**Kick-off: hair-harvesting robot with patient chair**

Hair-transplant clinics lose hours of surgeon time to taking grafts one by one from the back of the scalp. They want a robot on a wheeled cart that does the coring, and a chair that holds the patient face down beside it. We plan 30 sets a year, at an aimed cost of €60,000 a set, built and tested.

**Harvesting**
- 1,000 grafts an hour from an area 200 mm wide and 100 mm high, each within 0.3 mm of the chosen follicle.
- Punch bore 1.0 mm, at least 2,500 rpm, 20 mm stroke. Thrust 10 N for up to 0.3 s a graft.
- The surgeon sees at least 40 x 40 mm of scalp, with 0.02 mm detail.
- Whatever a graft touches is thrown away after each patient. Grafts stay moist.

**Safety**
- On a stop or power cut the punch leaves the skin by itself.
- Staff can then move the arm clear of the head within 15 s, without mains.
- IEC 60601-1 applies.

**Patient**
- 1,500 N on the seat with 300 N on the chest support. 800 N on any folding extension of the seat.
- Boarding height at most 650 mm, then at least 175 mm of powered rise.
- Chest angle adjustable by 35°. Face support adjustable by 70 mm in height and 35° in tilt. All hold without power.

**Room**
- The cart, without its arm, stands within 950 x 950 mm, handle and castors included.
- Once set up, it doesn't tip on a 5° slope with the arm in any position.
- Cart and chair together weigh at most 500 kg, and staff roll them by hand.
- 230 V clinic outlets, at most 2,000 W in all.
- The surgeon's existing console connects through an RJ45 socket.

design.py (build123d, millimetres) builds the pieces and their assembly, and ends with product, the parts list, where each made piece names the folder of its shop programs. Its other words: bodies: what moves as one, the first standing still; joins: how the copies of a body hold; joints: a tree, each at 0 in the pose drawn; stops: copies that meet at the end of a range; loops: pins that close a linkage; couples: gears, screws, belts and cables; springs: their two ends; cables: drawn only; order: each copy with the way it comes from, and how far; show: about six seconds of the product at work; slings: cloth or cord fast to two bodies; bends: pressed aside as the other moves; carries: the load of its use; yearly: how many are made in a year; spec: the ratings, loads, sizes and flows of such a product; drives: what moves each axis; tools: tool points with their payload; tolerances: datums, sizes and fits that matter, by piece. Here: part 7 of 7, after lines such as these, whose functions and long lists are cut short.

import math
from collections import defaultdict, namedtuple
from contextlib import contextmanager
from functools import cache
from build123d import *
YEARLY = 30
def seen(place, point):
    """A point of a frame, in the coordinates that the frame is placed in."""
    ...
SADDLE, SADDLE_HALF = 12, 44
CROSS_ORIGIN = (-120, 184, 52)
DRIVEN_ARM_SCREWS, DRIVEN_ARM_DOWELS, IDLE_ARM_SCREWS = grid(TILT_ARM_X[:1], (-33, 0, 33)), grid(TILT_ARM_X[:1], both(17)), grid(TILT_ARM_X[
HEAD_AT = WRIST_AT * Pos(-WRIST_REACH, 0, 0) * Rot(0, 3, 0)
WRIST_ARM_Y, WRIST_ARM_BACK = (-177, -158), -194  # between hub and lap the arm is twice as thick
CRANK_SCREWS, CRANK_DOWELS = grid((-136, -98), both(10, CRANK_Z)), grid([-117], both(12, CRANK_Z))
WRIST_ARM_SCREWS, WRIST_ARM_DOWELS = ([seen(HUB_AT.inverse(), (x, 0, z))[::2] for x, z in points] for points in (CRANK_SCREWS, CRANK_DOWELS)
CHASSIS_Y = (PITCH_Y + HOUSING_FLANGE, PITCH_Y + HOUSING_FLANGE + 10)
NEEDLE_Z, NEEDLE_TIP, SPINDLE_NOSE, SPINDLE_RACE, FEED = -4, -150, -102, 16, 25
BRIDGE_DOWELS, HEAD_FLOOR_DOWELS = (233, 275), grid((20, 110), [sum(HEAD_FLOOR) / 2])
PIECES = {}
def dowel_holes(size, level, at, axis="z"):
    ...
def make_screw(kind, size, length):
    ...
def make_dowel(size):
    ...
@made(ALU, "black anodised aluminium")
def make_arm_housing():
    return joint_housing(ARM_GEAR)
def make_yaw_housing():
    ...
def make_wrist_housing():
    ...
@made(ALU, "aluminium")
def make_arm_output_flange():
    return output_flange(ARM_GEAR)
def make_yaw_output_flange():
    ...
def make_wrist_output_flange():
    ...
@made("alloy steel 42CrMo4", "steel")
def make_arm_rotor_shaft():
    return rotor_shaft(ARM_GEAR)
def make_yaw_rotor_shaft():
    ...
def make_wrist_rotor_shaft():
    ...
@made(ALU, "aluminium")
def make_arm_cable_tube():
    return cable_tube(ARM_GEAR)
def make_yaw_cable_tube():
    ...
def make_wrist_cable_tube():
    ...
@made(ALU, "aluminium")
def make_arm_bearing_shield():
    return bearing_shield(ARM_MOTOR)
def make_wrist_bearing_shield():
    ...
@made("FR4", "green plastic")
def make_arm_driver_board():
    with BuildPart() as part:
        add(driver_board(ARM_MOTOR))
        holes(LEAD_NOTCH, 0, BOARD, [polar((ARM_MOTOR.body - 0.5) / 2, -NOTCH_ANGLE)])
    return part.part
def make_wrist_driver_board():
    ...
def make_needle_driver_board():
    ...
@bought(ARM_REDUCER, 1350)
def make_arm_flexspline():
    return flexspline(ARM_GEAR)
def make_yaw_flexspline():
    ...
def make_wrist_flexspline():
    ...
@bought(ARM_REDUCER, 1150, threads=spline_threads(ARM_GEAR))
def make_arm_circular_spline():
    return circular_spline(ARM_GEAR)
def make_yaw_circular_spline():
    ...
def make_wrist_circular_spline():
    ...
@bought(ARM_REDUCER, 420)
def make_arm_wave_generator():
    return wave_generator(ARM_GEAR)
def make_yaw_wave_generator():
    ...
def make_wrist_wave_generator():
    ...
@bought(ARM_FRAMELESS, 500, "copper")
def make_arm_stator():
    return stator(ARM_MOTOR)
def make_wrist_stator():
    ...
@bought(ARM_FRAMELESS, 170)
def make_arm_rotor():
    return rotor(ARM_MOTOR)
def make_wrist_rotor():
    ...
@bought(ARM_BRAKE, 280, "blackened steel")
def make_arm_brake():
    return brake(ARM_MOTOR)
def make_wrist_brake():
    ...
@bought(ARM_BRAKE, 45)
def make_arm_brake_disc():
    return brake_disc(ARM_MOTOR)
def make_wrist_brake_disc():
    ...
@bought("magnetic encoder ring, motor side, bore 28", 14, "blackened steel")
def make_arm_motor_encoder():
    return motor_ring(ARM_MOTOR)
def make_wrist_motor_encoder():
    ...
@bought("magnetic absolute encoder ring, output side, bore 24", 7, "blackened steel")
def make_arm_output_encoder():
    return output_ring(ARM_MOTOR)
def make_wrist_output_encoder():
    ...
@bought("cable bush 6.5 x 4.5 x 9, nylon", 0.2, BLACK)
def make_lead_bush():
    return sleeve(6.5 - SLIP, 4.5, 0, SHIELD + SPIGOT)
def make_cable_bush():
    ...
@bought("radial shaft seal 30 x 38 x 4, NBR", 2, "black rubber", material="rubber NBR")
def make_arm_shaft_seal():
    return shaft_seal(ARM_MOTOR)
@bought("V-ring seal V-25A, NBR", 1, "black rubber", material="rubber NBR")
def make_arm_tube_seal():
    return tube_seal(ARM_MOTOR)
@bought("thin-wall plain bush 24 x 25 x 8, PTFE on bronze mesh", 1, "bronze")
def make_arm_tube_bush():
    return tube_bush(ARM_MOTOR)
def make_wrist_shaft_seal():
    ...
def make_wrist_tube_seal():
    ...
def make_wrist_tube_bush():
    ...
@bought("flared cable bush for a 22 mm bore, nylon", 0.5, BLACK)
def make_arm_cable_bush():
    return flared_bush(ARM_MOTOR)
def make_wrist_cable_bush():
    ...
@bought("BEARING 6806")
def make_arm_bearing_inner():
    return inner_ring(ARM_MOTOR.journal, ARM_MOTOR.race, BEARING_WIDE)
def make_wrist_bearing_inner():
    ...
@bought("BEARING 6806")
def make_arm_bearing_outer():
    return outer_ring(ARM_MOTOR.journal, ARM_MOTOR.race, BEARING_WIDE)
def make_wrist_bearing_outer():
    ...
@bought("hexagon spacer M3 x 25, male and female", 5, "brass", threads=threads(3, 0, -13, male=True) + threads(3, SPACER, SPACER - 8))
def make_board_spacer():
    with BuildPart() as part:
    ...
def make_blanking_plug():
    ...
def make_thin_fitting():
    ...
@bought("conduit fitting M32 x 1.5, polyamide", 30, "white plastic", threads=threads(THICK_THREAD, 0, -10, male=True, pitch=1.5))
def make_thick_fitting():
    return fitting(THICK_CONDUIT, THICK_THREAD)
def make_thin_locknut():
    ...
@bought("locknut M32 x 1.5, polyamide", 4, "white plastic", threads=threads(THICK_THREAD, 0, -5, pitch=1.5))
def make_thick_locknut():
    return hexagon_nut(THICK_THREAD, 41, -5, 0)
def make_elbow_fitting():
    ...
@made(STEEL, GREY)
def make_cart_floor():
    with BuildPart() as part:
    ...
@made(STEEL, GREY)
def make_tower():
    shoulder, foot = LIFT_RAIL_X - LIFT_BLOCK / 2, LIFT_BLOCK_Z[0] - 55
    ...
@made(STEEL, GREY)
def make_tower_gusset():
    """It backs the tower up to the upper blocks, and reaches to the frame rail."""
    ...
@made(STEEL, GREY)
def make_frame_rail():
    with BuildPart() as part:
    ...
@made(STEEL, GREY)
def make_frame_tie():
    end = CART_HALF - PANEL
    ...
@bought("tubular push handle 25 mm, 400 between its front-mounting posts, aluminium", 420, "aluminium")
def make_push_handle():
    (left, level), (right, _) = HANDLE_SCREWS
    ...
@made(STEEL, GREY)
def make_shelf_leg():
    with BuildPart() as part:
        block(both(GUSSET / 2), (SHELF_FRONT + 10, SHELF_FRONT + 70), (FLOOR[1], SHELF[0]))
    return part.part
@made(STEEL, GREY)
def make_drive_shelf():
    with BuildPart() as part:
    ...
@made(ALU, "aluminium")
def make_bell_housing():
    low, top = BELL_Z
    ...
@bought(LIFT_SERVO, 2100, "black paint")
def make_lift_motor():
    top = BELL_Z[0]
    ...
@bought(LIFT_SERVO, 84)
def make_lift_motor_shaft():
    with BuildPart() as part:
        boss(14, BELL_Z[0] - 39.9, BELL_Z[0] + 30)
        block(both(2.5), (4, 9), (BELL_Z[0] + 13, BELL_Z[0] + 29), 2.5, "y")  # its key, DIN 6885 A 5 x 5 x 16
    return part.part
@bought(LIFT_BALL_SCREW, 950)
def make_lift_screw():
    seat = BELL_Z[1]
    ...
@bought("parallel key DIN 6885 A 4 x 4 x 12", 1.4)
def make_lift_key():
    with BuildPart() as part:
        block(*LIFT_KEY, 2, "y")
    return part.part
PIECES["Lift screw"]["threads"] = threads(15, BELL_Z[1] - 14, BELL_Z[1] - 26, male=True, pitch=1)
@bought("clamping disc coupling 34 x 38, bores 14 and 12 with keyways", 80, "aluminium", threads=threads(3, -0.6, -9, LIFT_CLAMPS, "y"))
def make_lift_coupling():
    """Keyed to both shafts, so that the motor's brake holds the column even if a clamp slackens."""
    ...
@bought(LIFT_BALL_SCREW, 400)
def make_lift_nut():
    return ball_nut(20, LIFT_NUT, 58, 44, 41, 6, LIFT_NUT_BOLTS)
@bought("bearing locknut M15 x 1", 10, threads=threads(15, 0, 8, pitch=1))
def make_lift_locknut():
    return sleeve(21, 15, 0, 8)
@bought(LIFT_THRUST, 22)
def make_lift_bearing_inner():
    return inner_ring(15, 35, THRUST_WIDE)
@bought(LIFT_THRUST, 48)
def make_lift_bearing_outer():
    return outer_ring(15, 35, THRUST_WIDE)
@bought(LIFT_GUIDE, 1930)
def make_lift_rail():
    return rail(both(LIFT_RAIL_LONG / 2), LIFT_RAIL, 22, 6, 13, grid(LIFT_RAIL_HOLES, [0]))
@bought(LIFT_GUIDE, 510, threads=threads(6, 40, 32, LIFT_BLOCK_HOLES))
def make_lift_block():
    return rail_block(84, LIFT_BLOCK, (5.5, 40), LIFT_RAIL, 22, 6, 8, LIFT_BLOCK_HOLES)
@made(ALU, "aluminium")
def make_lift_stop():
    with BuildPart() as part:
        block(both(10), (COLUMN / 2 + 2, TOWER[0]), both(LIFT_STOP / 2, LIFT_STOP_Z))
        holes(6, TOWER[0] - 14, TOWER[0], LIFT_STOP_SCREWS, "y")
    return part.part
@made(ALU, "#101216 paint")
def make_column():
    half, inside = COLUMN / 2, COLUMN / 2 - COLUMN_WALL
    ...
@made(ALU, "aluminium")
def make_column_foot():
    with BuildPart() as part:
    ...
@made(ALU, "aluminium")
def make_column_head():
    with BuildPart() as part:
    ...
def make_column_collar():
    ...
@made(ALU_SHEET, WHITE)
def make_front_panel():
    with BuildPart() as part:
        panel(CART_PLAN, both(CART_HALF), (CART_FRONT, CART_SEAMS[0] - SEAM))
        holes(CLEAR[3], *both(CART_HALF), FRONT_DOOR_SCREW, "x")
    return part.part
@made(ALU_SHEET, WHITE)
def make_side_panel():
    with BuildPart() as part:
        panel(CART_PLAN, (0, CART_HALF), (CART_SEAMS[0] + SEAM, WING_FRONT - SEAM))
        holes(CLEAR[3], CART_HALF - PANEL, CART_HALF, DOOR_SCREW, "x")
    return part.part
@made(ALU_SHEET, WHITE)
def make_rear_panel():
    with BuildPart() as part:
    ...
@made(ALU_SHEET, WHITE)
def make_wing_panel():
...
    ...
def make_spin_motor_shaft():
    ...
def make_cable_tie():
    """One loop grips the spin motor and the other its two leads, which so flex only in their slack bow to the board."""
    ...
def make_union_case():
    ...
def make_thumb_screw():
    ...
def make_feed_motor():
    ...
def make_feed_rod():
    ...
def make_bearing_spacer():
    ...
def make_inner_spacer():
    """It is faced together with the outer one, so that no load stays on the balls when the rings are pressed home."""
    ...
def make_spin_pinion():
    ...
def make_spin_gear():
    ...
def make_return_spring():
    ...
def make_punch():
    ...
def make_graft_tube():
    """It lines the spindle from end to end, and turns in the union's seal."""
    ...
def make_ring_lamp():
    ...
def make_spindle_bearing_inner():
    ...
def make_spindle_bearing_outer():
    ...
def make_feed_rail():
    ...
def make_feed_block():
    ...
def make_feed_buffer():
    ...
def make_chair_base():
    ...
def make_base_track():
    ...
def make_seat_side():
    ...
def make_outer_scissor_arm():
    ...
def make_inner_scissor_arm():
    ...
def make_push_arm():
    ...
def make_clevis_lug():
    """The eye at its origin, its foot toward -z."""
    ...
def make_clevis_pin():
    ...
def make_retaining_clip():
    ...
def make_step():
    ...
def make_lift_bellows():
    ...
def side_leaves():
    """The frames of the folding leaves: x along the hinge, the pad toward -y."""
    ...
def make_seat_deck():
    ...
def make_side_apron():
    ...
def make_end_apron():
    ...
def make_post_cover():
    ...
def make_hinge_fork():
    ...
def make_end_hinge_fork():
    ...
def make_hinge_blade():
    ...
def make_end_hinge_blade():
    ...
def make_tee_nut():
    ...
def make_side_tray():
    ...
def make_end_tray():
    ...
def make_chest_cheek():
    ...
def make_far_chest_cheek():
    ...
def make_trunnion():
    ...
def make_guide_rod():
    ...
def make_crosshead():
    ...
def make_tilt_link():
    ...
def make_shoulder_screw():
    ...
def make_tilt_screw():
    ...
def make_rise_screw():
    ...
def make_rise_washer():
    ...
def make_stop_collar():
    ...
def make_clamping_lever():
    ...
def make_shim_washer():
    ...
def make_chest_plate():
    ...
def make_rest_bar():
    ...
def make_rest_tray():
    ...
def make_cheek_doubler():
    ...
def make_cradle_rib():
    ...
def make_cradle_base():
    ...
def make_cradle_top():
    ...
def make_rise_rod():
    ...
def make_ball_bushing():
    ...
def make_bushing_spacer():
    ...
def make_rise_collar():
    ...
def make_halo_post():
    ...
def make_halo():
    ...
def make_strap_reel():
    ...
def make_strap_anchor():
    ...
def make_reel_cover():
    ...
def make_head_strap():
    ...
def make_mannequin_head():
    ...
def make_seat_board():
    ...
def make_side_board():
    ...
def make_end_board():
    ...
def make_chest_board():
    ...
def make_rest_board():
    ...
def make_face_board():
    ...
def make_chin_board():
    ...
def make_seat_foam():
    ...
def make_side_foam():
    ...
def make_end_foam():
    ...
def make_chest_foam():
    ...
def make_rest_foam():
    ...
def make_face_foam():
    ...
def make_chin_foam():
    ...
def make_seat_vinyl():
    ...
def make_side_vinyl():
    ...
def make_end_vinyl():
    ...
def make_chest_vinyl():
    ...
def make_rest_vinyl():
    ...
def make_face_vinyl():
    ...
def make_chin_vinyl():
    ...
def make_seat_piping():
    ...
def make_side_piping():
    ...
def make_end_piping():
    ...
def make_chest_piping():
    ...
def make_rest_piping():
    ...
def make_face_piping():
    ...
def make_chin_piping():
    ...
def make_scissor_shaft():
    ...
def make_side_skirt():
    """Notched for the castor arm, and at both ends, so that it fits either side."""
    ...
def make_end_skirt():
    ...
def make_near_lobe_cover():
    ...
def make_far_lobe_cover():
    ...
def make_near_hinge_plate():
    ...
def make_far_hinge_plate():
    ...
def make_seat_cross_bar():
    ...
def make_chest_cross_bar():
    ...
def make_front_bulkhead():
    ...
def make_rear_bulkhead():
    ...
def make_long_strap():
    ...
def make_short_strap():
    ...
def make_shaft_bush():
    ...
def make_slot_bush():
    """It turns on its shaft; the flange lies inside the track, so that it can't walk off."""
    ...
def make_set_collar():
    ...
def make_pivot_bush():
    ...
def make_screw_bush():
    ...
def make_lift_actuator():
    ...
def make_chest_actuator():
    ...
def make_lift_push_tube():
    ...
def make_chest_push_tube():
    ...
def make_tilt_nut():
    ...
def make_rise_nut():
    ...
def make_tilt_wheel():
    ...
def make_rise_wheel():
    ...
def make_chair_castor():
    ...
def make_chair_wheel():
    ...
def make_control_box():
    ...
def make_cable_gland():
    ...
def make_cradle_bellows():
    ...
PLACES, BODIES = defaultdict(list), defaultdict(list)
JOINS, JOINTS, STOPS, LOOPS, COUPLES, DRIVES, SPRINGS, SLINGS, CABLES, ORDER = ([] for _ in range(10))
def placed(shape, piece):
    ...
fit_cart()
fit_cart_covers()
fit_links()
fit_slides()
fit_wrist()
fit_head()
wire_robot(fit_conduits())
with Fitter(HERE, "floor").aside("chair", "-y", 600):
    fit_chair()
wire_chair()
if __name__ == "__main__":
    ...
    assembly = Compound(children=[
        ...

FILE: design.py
        *placed(make_forearm_beam(), "Forearm beam"),  # Forearm beam
        *placed(make_bus_coupler(), "Bus coupler"),  # Bus coupler
        *placed(make_camera_coupler(), "Camera coupler"),  # Camera coupler
        *placed(make_hose_coupler(), "Hose coupler"),  # Hose coupler
        *placed(make_yaw_housing(), "Yaw housing"),  # Yaw housing
        *placed(make_yaw_rotor_shaft(), "Yaw rotor shaft"),  # Yaw rotor shaft
        *placed(make_yaw_flexspline(), "Yaw flexspline"),  # Yaw flexspline
        *placed(make_yaw_circular_spline(), "Yaw circular spline"),  # Yaw circular spline
        *placed(make_yaw_wave_generator(), "Yaw wave generator"),  # Yaw wave generator
        *placed(make_yaw_output_flange(), "Yaw output flange"),  # Yaw output flange
        *placed(make_yaw_cable_tube(), "Yaw cable tube"),  # Yaw cable tube
        *placed(make_screw("Cap", 4, 35), "Cap screw M4x35"),  # Cap screw M4x35
        *placed(make_forearm_belly(), "Forearm belly"),  # Forearm belly
        *placed(make_upper_elbow_cover(), "Upper elbow cover"),  # Upper elbow cover
        *placed(make_thin_port(), "Thin port"),  # Thin port
        *placed(make_thin_fitting(), "Thin fitting"),  # Thin fitting
        *placed(make_thin_locknut(), "Thin locknut"),  # Thin locknut
        *placed(make_screw("Countersunk", 4, 40), "Countersunk screw M4x40"),  # Countersunk screw M4x40
        *placed(make_thick_port(), "Thick port"),  # Thick port
        *placed(make_yaw_cover(), "Yaw cover"),  # Yaw cover
        *placed(make_screw("Countersunk", 4, 20), "Countersunk screw M4x20"),  # Countersunk screw M4x20
        *placed(make_yoke_cheek(), "Yoke cheek"),  # Yoke cheek
        *placed(make_yoke_plate(), "Yoke plate"),  # Yoke plate
        *placed(make_screw("Cap", 6, 16), "Cap screw M6x16"),  # Cap screw M6x16
        *placed(make_screw("Cap", 4, 25), "Cap screw M4x25"),  # Cap screw M4x25
        *placed(make_tilt_cup(), "Tilt cup"),  # Tilt cup
        *placed(make_cable_bush(), "Cable bush"),  # Cable bush
        *placed(make_driven_tilt_arm(), "Driven tilt arm"),  # Driven tilt arm
        *placed(make_screw("Cap", 5, 35), "Cap screw M5x35"),  # Cap screw M5x35
        *placed(make_idle_tilt_arm(), "Idle tilt arm"),  # Idle tilt arm
        *placed(make_blanking_plug(), "Blanking plug"),  # Blanking plug
        *placed(make_upper_arm_belly(), "Upper arm belly"),  # Upper arm belly
        *placed(make_column_collar(), "Column collar"),  # Column collar
        *placed(make_screw("Cap", 4, 12), "Cap screw M4x12"),  # Cap screw M4x12
        *placed(make_saddle(), "Saddle"),  # Saddle
        *placed(make_dowel(4), "Dowel 4x16"),  # Dowel 4x16
        *placed(make_cross_bed(), "Cross bed"),  # Cross bed
        *placed(make_slide_rail(), "Slide rail"),  # Slide rail
        *placed(make_screw("Cap", 4, 16), "Cap screw M4x16"),  # Cap screw M4x16
        *placed(make_slide_block(), "Slide block"),  # Slide block
        *placed(make_buffer(), "Buffer"),  # Buffer
        *placed(make_carriage(), "Carriage"),  # Carriage
        *placed(make_slide_screw(), "Slide screw"),  # Slide screw
        *placed(make_slide_nut(), "Slide nut"),  # Slide nut
        *placed(make_screw("Cap", 5, 20), "Cap screw M5x20"),  # Cap screw M5x20
        *placed(make_thrust_block(), "Thrust block"),  # Thrust block
        *placed(make_thrust_bearing_outer(), "Thrust bearing outer"),  # Thrust bearing outer
        *placed(make_thrust_bearing_inner(), "Thrust bearing inner"),  # Thrust bearing inner
        *placed(make_slide_locknut(), "Slide locknut"),  # Slide locknut
        *placed(make_tail_block(), "Tail block"),  # Tail block
        *placed(make_tail_bearing_outer(), "Tail bearing outer"),  # Tail bearing outer
        *placed(make_tail_bearing_inner(), "Tail bearing inner"),  # Tail bearing inner
        *placed(make_screw("Cap", 5, 12), "Cap screw M5x12"),  # Cap screw M5x12
        *placed(make_slide_motor(), "Slide motor"),  # Slide motor
        *placed(make_slide_motor_shaft(), "Slide motor shaft"),  # Slide motor shaft
        *placed(make_slide_coupling(), "Slide coupling"),  # Slide coupling
        *placed(make_cross_barrel(), "Cross barrel"),  # Cross barrel
        *placed(make_wrist_fuse(), "Wrist fuse"),  # Wrist fuse
        *placed(make_screw("Tapping", 2.9, 19), "Tapping screw 2.9x19"),  # Tapping screw 2.9x19
        *placed(make_tail_lid(), "Tail lid"),  # Tail lid
        *placed(make_cross_lid(), "Cross lid"),  # Cross lid
        *placed(make_cover_strip(), "Cover strip"),  # Cover strip
        *placed(make_screw("Countersunk", 3, 8), "Countersunk screw M3x8"),  # Countersunk screw M3x8
        *placed(make_screw("Tapping", 2.9, 13), "Tapping screw 2.9x13"),  # Tapping screw 2.9x13
        *placed(make_slide_adapter(), "Slide adapter"),  # Slide adapter
        *placed(make_screw("Cap", 4, 20), "Cap screw M4x20"),  # Cap screw M4x20
        *placed(make_slide_bed(), "Slide bed"),  # Slide bed
        *placed(make_elbow_fitting(), "Elbow fitting"),  # Elbow fitting
        *placed(make_slide_barrel(), "Slide barrel"),  # Slide barrel
        *placed(make_slide_lid(), "Slide lid"),  # Slide lid
        *placed(make_swing_back(), "Swing back"),  # Swing back
        *placed(make_swing_shelf(), "Swing shelf"),  # Swing shelf
        *placed(make_wrist_housing(), "Wrist housing"),  # Wrist housing
        *placed(make_wrist_bearing_outer(), "Wrist bearing outer"),  # Wrist bearing outer
        *placed(make_wrist_bearing_inner(), "Wrist bearing inner"),  # Wrist bearing inner
        *placed(make_wrist_stator(), "Wrist stator"),  # Wrist stator
        *placed(make_wrist_rotor_shaft(), "Wrist rotor shaft"),  # Wrist rotor shaft
        *placed(make_wrist_rotor(), "Wrist rotor"),  # Wrist rotor
        *placed(make_wrist_tube_bush(), "Wrist tube bush"),  # Wrist tube bush
        *placed(make_wrist_bearing_shield(), "Wrist bearing shield"),  # Wrist bearing shield
        *placed(make_wrist_brake(), "Wrist brake"),  # Wrist brake
        *placed(make_wrist_brake_disc(), "Wrist brake disc"),  # Wrist brake disc
        *placed(make_wrist_motor_encoder(), "Wrist motor encoder"),  # Wrist motor encoder
        *placed(make_wrist_shaft_seal(), "Wrist shaft seal"),  # Wrist shaft seal
        *placed(make_wrist_flexspline(), "Wrist flexspline"),  # Wrist flexspline
        *placed(make_wrist_circular_spline(), "Wrist circular spline"),  # Wrist circular spline
        *placed(make_wrist_wave_generator(), "Wrist wave generator"),  # Wrist wave generator
        *placed(make_wrist_output_flange(), "Wrist output flange"),  # Wrist output flange
        *placed(make_wrist_cable_tube(), "Wrist cable tube"),  # Wrist cable tube
        *placed(make_wrist_tube_seal(), "Wrist tube seal"),  # Wrist tube seal
        *placed(make_wrist_output_encoder(), "Wrist output encoder"),  # Wrist output encoder
        *placed(make_wrist_driver_board(), "Wrist driver board"),  # Wrist driver board
        *placed(make_wrist_cable_bush(), "Wrist cable bush"),  # Wrist cable bush
        *placed(make_screw("Cap", 3, 30), "Cap screw M3x30"),  # Cap screw M3x30
        *placed(make_swing_cup(), "Swing cup"),  # Swing cup
        *placed(make_screw("Cap", 3, 10), "Cap screw M3x10"),  # Cap screw M3x10
        *placed(make_wrist_crank(), "Wrist crank"),  # Wrist crank
        *placed(make_wrist_arm(), "Wrist arm"),  # Wrist arm
        *placed(make_dowel(6), "Dowel 6x16"),  # Dowel 6x16
        *placed(make_screw("Cap", 8, 25), "Cap screw M8x25"),  # Cap screw M8x25
        *placed(make_wrist_cover(), "Wrist cover"),  # Wrist cover
        *placed(make_swing_cap(), "Swing cap"),  # Swing cap
        *placed(make_wrist_lid(), "Wrist lid"),  # Wrist lid
        *placed(make_head_chassis(), "Head chassis"),  # Head chassis
        *placed(make_head_floor(), "Head floor"),  # Head floor
        *placed(make_pitch_guard(), "Pitch guard"),  # Pitch guard
        *placed(make_force_sensor(), "Force sensor"),  # Force sensor
        *placed(make_suction_valve(), "Suction valve"),  # Suction valve
        *placed(make_camera_switch(), "Camera switch"),  # Camera switch
        *placed(make_screw("Cap", 3, 16), "Cap screw M3x16"),  # Cap screw M3x16
        *placed(make_needle_driver_board(), "Needle driver board"),  # Needle driver board
        *placed(make_feed_base(), "Feed base"),  # Feed base
        *placed(make_feed_rail(), "Feed rail"),  # Feed rail
        *placed(make_feed_block(), "Feed block"),  # Feed block
        *placed(make_feed_buffer(), "Feed buffer"),  # Feed buffer
        *placed(make_needle_carriage(), "Needle carriage"),  # Needle carriage
        *placed(make_spindle(), "Spindle"),  # Spindle
        *placed(make_spindle_bearing_outer(), "Spindle bearing outer"),  # Spindle bearing outer
        *placed(make_spindle_bearing_inner(), "Spindle bearing inner"),  # Spindle bearing inner
        *placed(make_inner_spacer(), "Inner spacer"),  # Inner spacer
        *placed(make_bearing_spacer(), "Bearing spacer"),  # Bearing spacer
        *placed(make_screw("Set", 3, 4), "Set screw M3x4"),  # Set screw M3x4
        *placed(make_spin_motor(), "Spin motor"),  # Spin motor
        *placed(make_spin_motor_shaft(), "Spin motor shaft"),  # Spin motor shaft
        *placed(make_cable_tie(), "Cable tie"),  # Cable tie
        *placed(make_screw("Cap", 2, 6), "Cap screw M2x6"),  # Cap screw M2x6
        *placed(make_spin_gear(), "Spin gear"),  # Spin gear
        *placed(make_screw("Set", 3, 6), "Set screw M3x6"),  # Set screw M3x6
        *placed(make_spin_pinion(), "Spin pinion"),  # Spin pinion
        *placed(make_feed_rod(), "Feed rod"),  # Feed rod
        *placed(make_return_spring(), "Return spring"),  # Return spring
        *placed(make_feed_motor(), "Feed motor"),  # Feed motor
        *placed(make_camera_bridge(), "Camera bridge"),  # Camera bridge
        *placed(make_camera(), "Camera"),  # Camera
        *placed(make_lens(), "Lens"),  # Lens
        *placed(make_ring_lamp(), "Ring lamp"),  # Ring lamp
        *placed(make_depth_camera(), "Depth camera"),  # Depth camera
        *placed(make_front_band(), "Front band"),  # Front band
        *placed(make_threaded_insert(), "Threaded insert"),  # Threaded insert
        *placed(make_rear_band(), "Rear band"),  # Rear band
        *placed(make_hood(), "Hood"),  # Hood
        *placed(make_visor(), "Visor"),  # Visor
        *placed(make_union_case(), "Union case"),  # Union case
        *placed(make_thumb_screw(), "Thumb screw"),  # Thumb screw
        *placed(make_collet_nose(), "Collet nose"),  # Collet nose
        *placed(make_punch(), "Punch"),  # Punch
        *placed(make_graft_tube(), "Graft tube"),  # Graft tube
        *placed(make_graft_trap(), "Graft trap"),  # Graft trap
        *placed(make_hub_cover(), "Hub cover"),  # Hub cover
        *placed(make_ring_light_board(), "Ring light board"),  # Ring light board
        *placed(make_diffuser(), "Diffuser"),  # Diffuser
        *placed(make_hub_cap(), "Hub cap"),  # Hub cap
        *placed(make_chair_base(), "Chair base"),  # Chair base
        *placed(make_base_track(), "Base track"),  # Base track
        *placed(make_clevis_lug(), "Clevis lug"),  # Clevis lug
        *placed(make_shaft_bush(), "Shaft bush"),  # Shaft bush
        *placed(make_chair_castor(), "Chair castor"),  # Chair castor
        *placed(make_chair_wheel(), "Chair wheel"),  # Chair wheel
        *placed(make_step(), "Step"),  # Step
        *placed(make_control_box(), "Control box"),  # Control box
        *placed(make_cable_gland(), "Cable gland"),  # Cable gland
        *placed(make_slot_bush(), "Slot bush"),  # Slot bush
        *placed(make_lift_actuator(), "Lift actuator"),  # Lift actuator
        *placed(make_lift_push_tube(), "Lift push tube"),  # Lift push tube
        *placed(make_clevis_pin(), "Clevis pin"),  # Clevis pin
        *placed(make_retaining_clip(), "Retaining clip"),  # Retaining clip
        *placed(make_outer_scissor_arm(), "Outer scissor arm"),  # Outer scissor arm
        *placed(make_inner_scissor_arm(), "Inner scissor arm"),  # Inner scissor arm
        *placed(make_push_arm(), "Push arm"),  # Push arm
        *placed(make_scissor_shaft(), "Scissor shaft"),  # Scissor shaft
        *placed(make_seat_deck(), "Seat deck"),  # Seat deck
        *placed(make_seat_side(), "Seat side"),  # Seat side
        *placed(make_seat_cross_bar(), "Seat cross bar"),  # Seat cross bar
        *placed(make_set_collar(), "Set collar"),  # Set collar
        *placed(make_screw("Set", 6, 12), "Set screw M6x12"),  # Set screw M6x12
        *placed(make_screw("Set", 6, 6), "Set screw M6x6"),  # Set screw M6x6
        *placed(make_chest_actuator(), "Chest actuator"),  # Chest actuator
        *placed(make_chest_push_tube(), "Chest push tube"),  # Chest push tube
        *placed(make_chest_cheek(), "Chest cheek"),  # Chest cheek
        *placed(make_cheek_doubler(), "Cheek doubler"),  # Cheek doubler
        *placed(make_chest_cross_bar(), "Chest cross bar"),  # Chest cross bar
        *placed(make_front_bulkhead(), "Front bulkhead"),  # Front bulkhead
        *placed(make_rear_bulkhead(), "Rear bulkhead"),  # Rear bulkhead
        *placed(make_far_chest_cheek(), "Far chest cheek"),  # Far chest cheek
        *placed(make_trunnion(), "Trunnion"),  # Trunnion
        *placed(make_rest_bar(), "Rest bar"),  # Rest bar
        *placed(make_rest_tray(), "Rest tray"),  # Rest tray
        *placed(make_pivot_bush(), "Pivot bush"),  # Pivot bush
        *placed(make_crosshead(), "Crosshead"),  # Crosshead
        *placed(make_tilt_nut(), "Tilt nut"),  # Tilt nut
        *placed(make_guide_rod(), "Guide rod"),  # Guide rod
        *placed(make_stop_collar(), "Stop collar"),  # Stop collar
        *placed(make_tilt_link(), "Tilt link"),  # Tilt link
        *placed(make_shoulder_screw(), "Shoulder screw"),  # Shoulder screw
        *placed(make_tilt_screw(), "Tilt screw"),  # Tilt screw
        *placed(make_screw_bush(), "Screw bush"),  # Screw bush
        *placed(make_tilt_wheel(), "Tilt wheel"),  # Tilt wheel
        *placed(make_screw("Set", 5, 10), "Set screw M5x10"),  # Set screw M5x10
        *placed(make_near_hinge_plate(), "Near hinge plate"),  # Near hinge plate
        *placed(make_far_hinge_plate(), "Far hinge plate"),  # Far hinge plate
        *placed(make_cradle_base(), "Cradle base"),  # Cradle base
        *placed(make_cradle_rib(), "Cradle rib"),  # Cradle rib
        *placed(make_bushing_spacer(), "Bushing spacer"),  # Bushing spacer
        *placed(make_ball_bushing(), "Ball bushing"),  # Ball bushing
        *placed(make_rise_nut(), "Rise nut"),  # Rise nut
        *placed(make_strap_anchor(), "Strap anchor"),  # Strap anchor
        *placed(make_reel_cover(), "Reel cover"),  # Reel cover
        *placed(make_screw("Button", 4, 8), "Button screw M4x8"),  # Button screw M4x8
        *placed(make_strap_reel(), "Strap reel"),  # Strap reel
        *placed(make_cradle_bellows(), "Cradle bellows"),  # Cradle bellows
        *placed(make_cradle_top(), "Cradle top"),  # Cradle top
        *placed(make_rise_screw(), "Rise screw"),  # Rise screw
        *placed(make_rise_washer(), "Rise washer"),  # Rise washer
        *placed(make_halo_post(), "Halo post"),  # Halo post
        *placed(make_rise_rod(), "Rise rod"),  # Rise rod
        *placed(make_screw("Countersunk", 8, 25), "Countersunk screw M8x25"),  # Countersunk screw M8x25
        *placed(make_face_board(), "Face board"),  # Face board
        *placed(make_face_foam(), "Face foam"),  # Face foam
        *placed(make_face_vinyl(), "Face vinyl"),  # Face vinyl
        *placed(make_face_piping(), "Face piping"),  # Face piping
        *placed(make_chin_board(), "Chin board"),  # Chin board
        *placed(make_chin_foam(), "Chin foam"),  # Chin foam
        *placed(make_chin_vinyl(), "Chin vinyl"),  # Chin vinyl
        *placed(make_chin_piping(), "Chin piping"),  # Chin piping
        *placed(make_screw("Tapping", 4.2, 22), "Tapping screw 4.2x22"),  # Tapping screw 4.2x22
        *placed(make_halo(), "Halo"),  # Halo
        *placed(make_head_strap(), "Head strap"),  # Head strap
        *placed(make_rise_collar(), "Rise collar"),  # Rise collar
        *placed(make_rise_wheel(), "Rise wheel"),  # Rise wheel
        *placed(make_long_strap(), "Long strap"),  # Long strap
        *placed(make_short_strap(), "Short strap"),  # Short strap
        *placed(make_mannequin_head(), "Mannequin head"),  # Mannequin head
        *placed(make_chest_plate(), "Chest plate"),  # Chest plate
        *placed(make_chest_board(), "Chest board"),  # Chest board
        *placed(make_chest_foam(), "Chest foam"),  # Chest foam
        *placed(make_chest_vinyl(), "Chest vinyl"),  # Chest vinyl
        *placed(make_chest_piping(), "Chest piping"),  # Chest piping
        *placed(make_screw("Tapping", 4.2, 13), "Tapping screw 4.2x13"),  # Tapping screw 4.2x13
        *placed(make_shim_washer(), "Shim washer"),  # Shim washer
        *placed(make_screw("Cap", 6, 10), "Cap screw M6x10"),  # Cap screw M6x10
        *placed(make_clamping_lever(), "Clamping lever"),  # Clamping lever
        *placed(make_near_lobe_cover(), "Near lobe cover"),  # Near lobe cover
        *placed(make_side_skirt(), "Side skirt"),  # Side skirt
        *placed(make_far_lobe_cover(), "Far lobe cover"),  # Far lobe cover
        *placed(make_end_skirt(), "End skirt"),  # End skirt
        *placed(make_seat_board(), "Seat board"),  # Seat board
        *placed(make_seat_foam(), "Seat foam"),  # Seat foam
        *placed(make_seat_vinyl(), "Seat vinyl"),  # Seat vinyl
        *placed(make_seat_piping(), "Seat piping"),  # Seat piping
        *placed(make_screw("Tapping", 4.2, 19), "Tapping screw 4.2x19"),  # Tapping screw 4.2x19
        *placed(make_side_board(), "Side board"),  # Side board
        *placed(make_tee_nut(), "Tee nut"),  # Tee nut
        *placed(make_side_foam(), "Side foam"),  # Side foam
        *placed(make_side_vinyl(), "Side vinyl"),  # Side vinyl
        *placed(make_side_piping(), "Side piping"),  # Side piping
        *placed(make_side_tray(), "Side tray"),  # Side tray
        *placed(make_hinge_fork(), "Hinge fork"),  # Hinge fork
        *placed(make_hinge_blade(), "Hinge blade"),  # Hinge blade
        *placed(make_screw("Countersunk", 6, 25), "Countersunk screw M6x25"),  # Countersunk screw M6x25
        *placed(make_side_apron(), "Side apron"),  # Side apron
        *placed(make_end_apron(), "End apron"),  # End apron
        *placed(make_end_board(), "End board"),  # End board
        *placed(make_end_foam(), "End foam"),  # End foam
        *placed(make_end_vinyl(), "End vinyl"),  # End vinyl
        *placed(make_end_piping(), "End piping"),  # End piping
        *placed(make_end_tray(), "End tray"),  # End tray
        *placed(make_end_hinge_fork(), "End hinge fork"),  # End hinge fork
        *placed(make_end_hinge_blade(), "End hinge blade"),  # End hinge blade
        *placed(make_lift_bellows(), "Lift bellows"),  # Lift bellows
        *placed(make_post_cover(), "Post cover"),  # Post cover
        *placed(make_screw("Countersunk", 4, 30), "Countersunk screw M4x30"),  # Countersunk screw M4x30
        *placed(make_rest_board(), "Rest board"),  # Rest board
        *placed(make_rest_foam(), "Rest foam"),  # Rest foam
        *placed(make_rest_vinyl(), "Rest vinyl"),  # Rest vinyl
        *placed(make_rest_piping(), "Rest piping"),  # Rest piping
        *placed(make_screw("Button", 6, 16), "Button screw M6x16"),  # Button screw M6x16
    ])

product = {
    "name": "Hair-harvesting robot with patient chair",
    "yearly": YEARLY,
    "pieces": PIECES,
    "bodies": BODIES,
    "joins": JOINS,

    "tolerances": {
        "Driven tilt arm": dowel_holes(4, CROSS_ORIGIN[0] + SADDLE, [(0, CROSS_ORIGIN[2] + z) for _, z in DRIVEN_ARM_DOWELS], "x"),
        "Saddle": dowel_holes(4, -SADDLE, DRIVEN_ARM_DOWELS),
        "Wrist crank": dowel_holes(6, WRIST_ARM_Y[0], CRANK_DOWELS, "y"),
        "Wrist arm": dowel_holes(6, WRIST_ARM_Y[0], WRIST_ARM_DOWELS, "y"),
        "Head chassis": dowel_holes(6, CHASSIS_Y[1], HEAD_FLOOR_DOWELS, "y"),
        "Head floor": dowel_holes(6, CHASSIS_Y[1], HEAD_FLOOR_DOWELS, "y"),
    },
    "joints": JOINTS,
    "stops": STOPS,
    "loops": LOOPS,
    "couples": COUPLES,
    "springs": SPRINGS,
    "slings": SLINGS,
    "bends": [["Long strap-1", "Rest bar-1"]],
    "drives": DRIVES,
    "tools": [{"on": "Collet nose-1", "at": seen(HEAD_AT, (NEEDLE_TIP, 0, NEEDLE_Z)), "payload_kg": 0.05}],
    # Mains 230 V 9 A: inlet with switch and fuses, earth stud on the cart's floor, isolation transformer, two supplies.
    # 48 V 27 A, the limit set on the supply, and 40 A more from the drive battery: contactors of the safety relay, fuse block with the brake chopper, then
    #   four bus cables (2 x 1.5 mm2 and a CAN pair, torsion-rated), each on a 16 A fuse. At the axes' speeds the motors run at
    #   a third of theirs or less, so the bus carries far less than the windings. Its amperes at rated and at peak load:
    #     lift servo (own driver, brake and encoder) 2 and 6; shoulder board 3 and 10; elbow, yaw and tilt boards in a chain 8 and 22;
    #     the two slide servos with their limit switches 4 and 12, and behind them, on a 6.3 A fuse and 2 x 0.5 mm2, the swing,
    #     pitch, spin and feed boards and the force sensor 4 and 8. In all 21 and 58.
    #   A board drives its motor (arm 8 A rated, 22 A peak, built for 24; wrist 2 and 5.6, built for 6) and its brake, and reads
    #   both encoder rings. The two needle boards read their motor's three Hall sensors instead, each by a lead of its own; the
    #   spin board also works the suction valve and reads its pressure sensor, and the feed board works the ring light.
    # CAN: four channels of the controller, each by a screened pair to its way's terminals on the fuse block and on through that
    #   bus cable; 120 ohms in the controller and in the last plug of each chain.
    # 24 V 10 A: logic supply, backed by the battery, to controller, safety relay and computer; the controller switches pump
    #   and fan and reads the foot switches; the computer feeds and reads the pendant and, by one Cat 6A lead (10 Gbit/s, PoE
    #   on four pairs, 802.3bt type 3, 48 V 1.1 A), the camera switch in the head, from which each camera, with its lamp, has a
    #   lead of its own: 15 whole stereo pairs a second, or 60 of a quarter of the field.
    #   The surgeon's console, on a stand of its own, plugs into the console socket.
    # Stop buttons on cart, pendant and chair: two channels in series to the safety relay, which drops the 48 V and the chair's
    #   enable. All brakes close, the spring draws the punch back, and the chair stands.
    # Rescue button: while it is held, the relay feeds the lift alone, from the drive battery if need be, and closes the lead to
    #   the servo's jog-up input; over a patient the controller keeps 60 of the lift's travel in hand for this. It also closes the
    #   chair's enable, so that the chest support can be lowered away from the punch.
    # Release button: drive battery, 48 V 0.35 A on a 1 A fuse, past relay, controller and bus fuses, to the release inputs of the
    #   shoulder and elbow boards. Their brakes lift, and the arm, whose weight turns neither axis, is swung aside by hand.
    # Chair: its own earthed cord to the control box, 24 V 8 A to the two actuators through the box's enable relay. The link cable
    #   from the safety relay closes that while the arm is parked clear of the patient, and in a rescue; unplugged, the chair stands.
    "cables": CABLES,
    "order": ORDER,
    "show": [
        {"move": {"lift": 80, "shoulder": -14, "elbow": 14, "yaw": 12, "tilt": -8, "cross": -160, "slide": 90, "swing": 12, "pitch": 15}, "seconds": 1.5},
        {"move": {"chair lift": 25, "chest support": -12, "cradle nut": 10}, "seconds": 0.7},
        {"move": {"chair lift": 0, "chest support": 0, "cradle nut": 0}, "seconds": 0.7},
        {"move": {"lift": 0, "shoulder": 0, "elbow": 0, "yaw": 0, "tilt": 0, "cross": 0, "slide": 0, "swing": 0, "pitch": 0}, "seconds": 1.6},
        {"light": True, "seconds": 0.3},
        {"move": {"feed": 16, "spin": 720}, "seconds": 0.4},
        {"move": {"feed": 0, "cross": 8, "pitch": -1}, "seconds": 0.4},
        {"move": {"feed": 16, "spin": 1440}, "seconds": 0.4},
        {"move": {"feed": 0, "cross": 0, "pitch": 0}, "seconds": 0.4},
    ],
    "carries": [{"on": ["Seat board-1"], "newtons": 1500}, {"on": ["Chest board-1", "Chest board-2"], "newtons": 300}],
    "spec": {"grams": 380000, "volts": 230, "watts": 2000,  # the mass is an estimate: robot on its ballasted cart 260 kg, chair 120 kg
             "loads": [{"joint": leaf, "newtons": 800} for leaf in side_leaves()]},
}
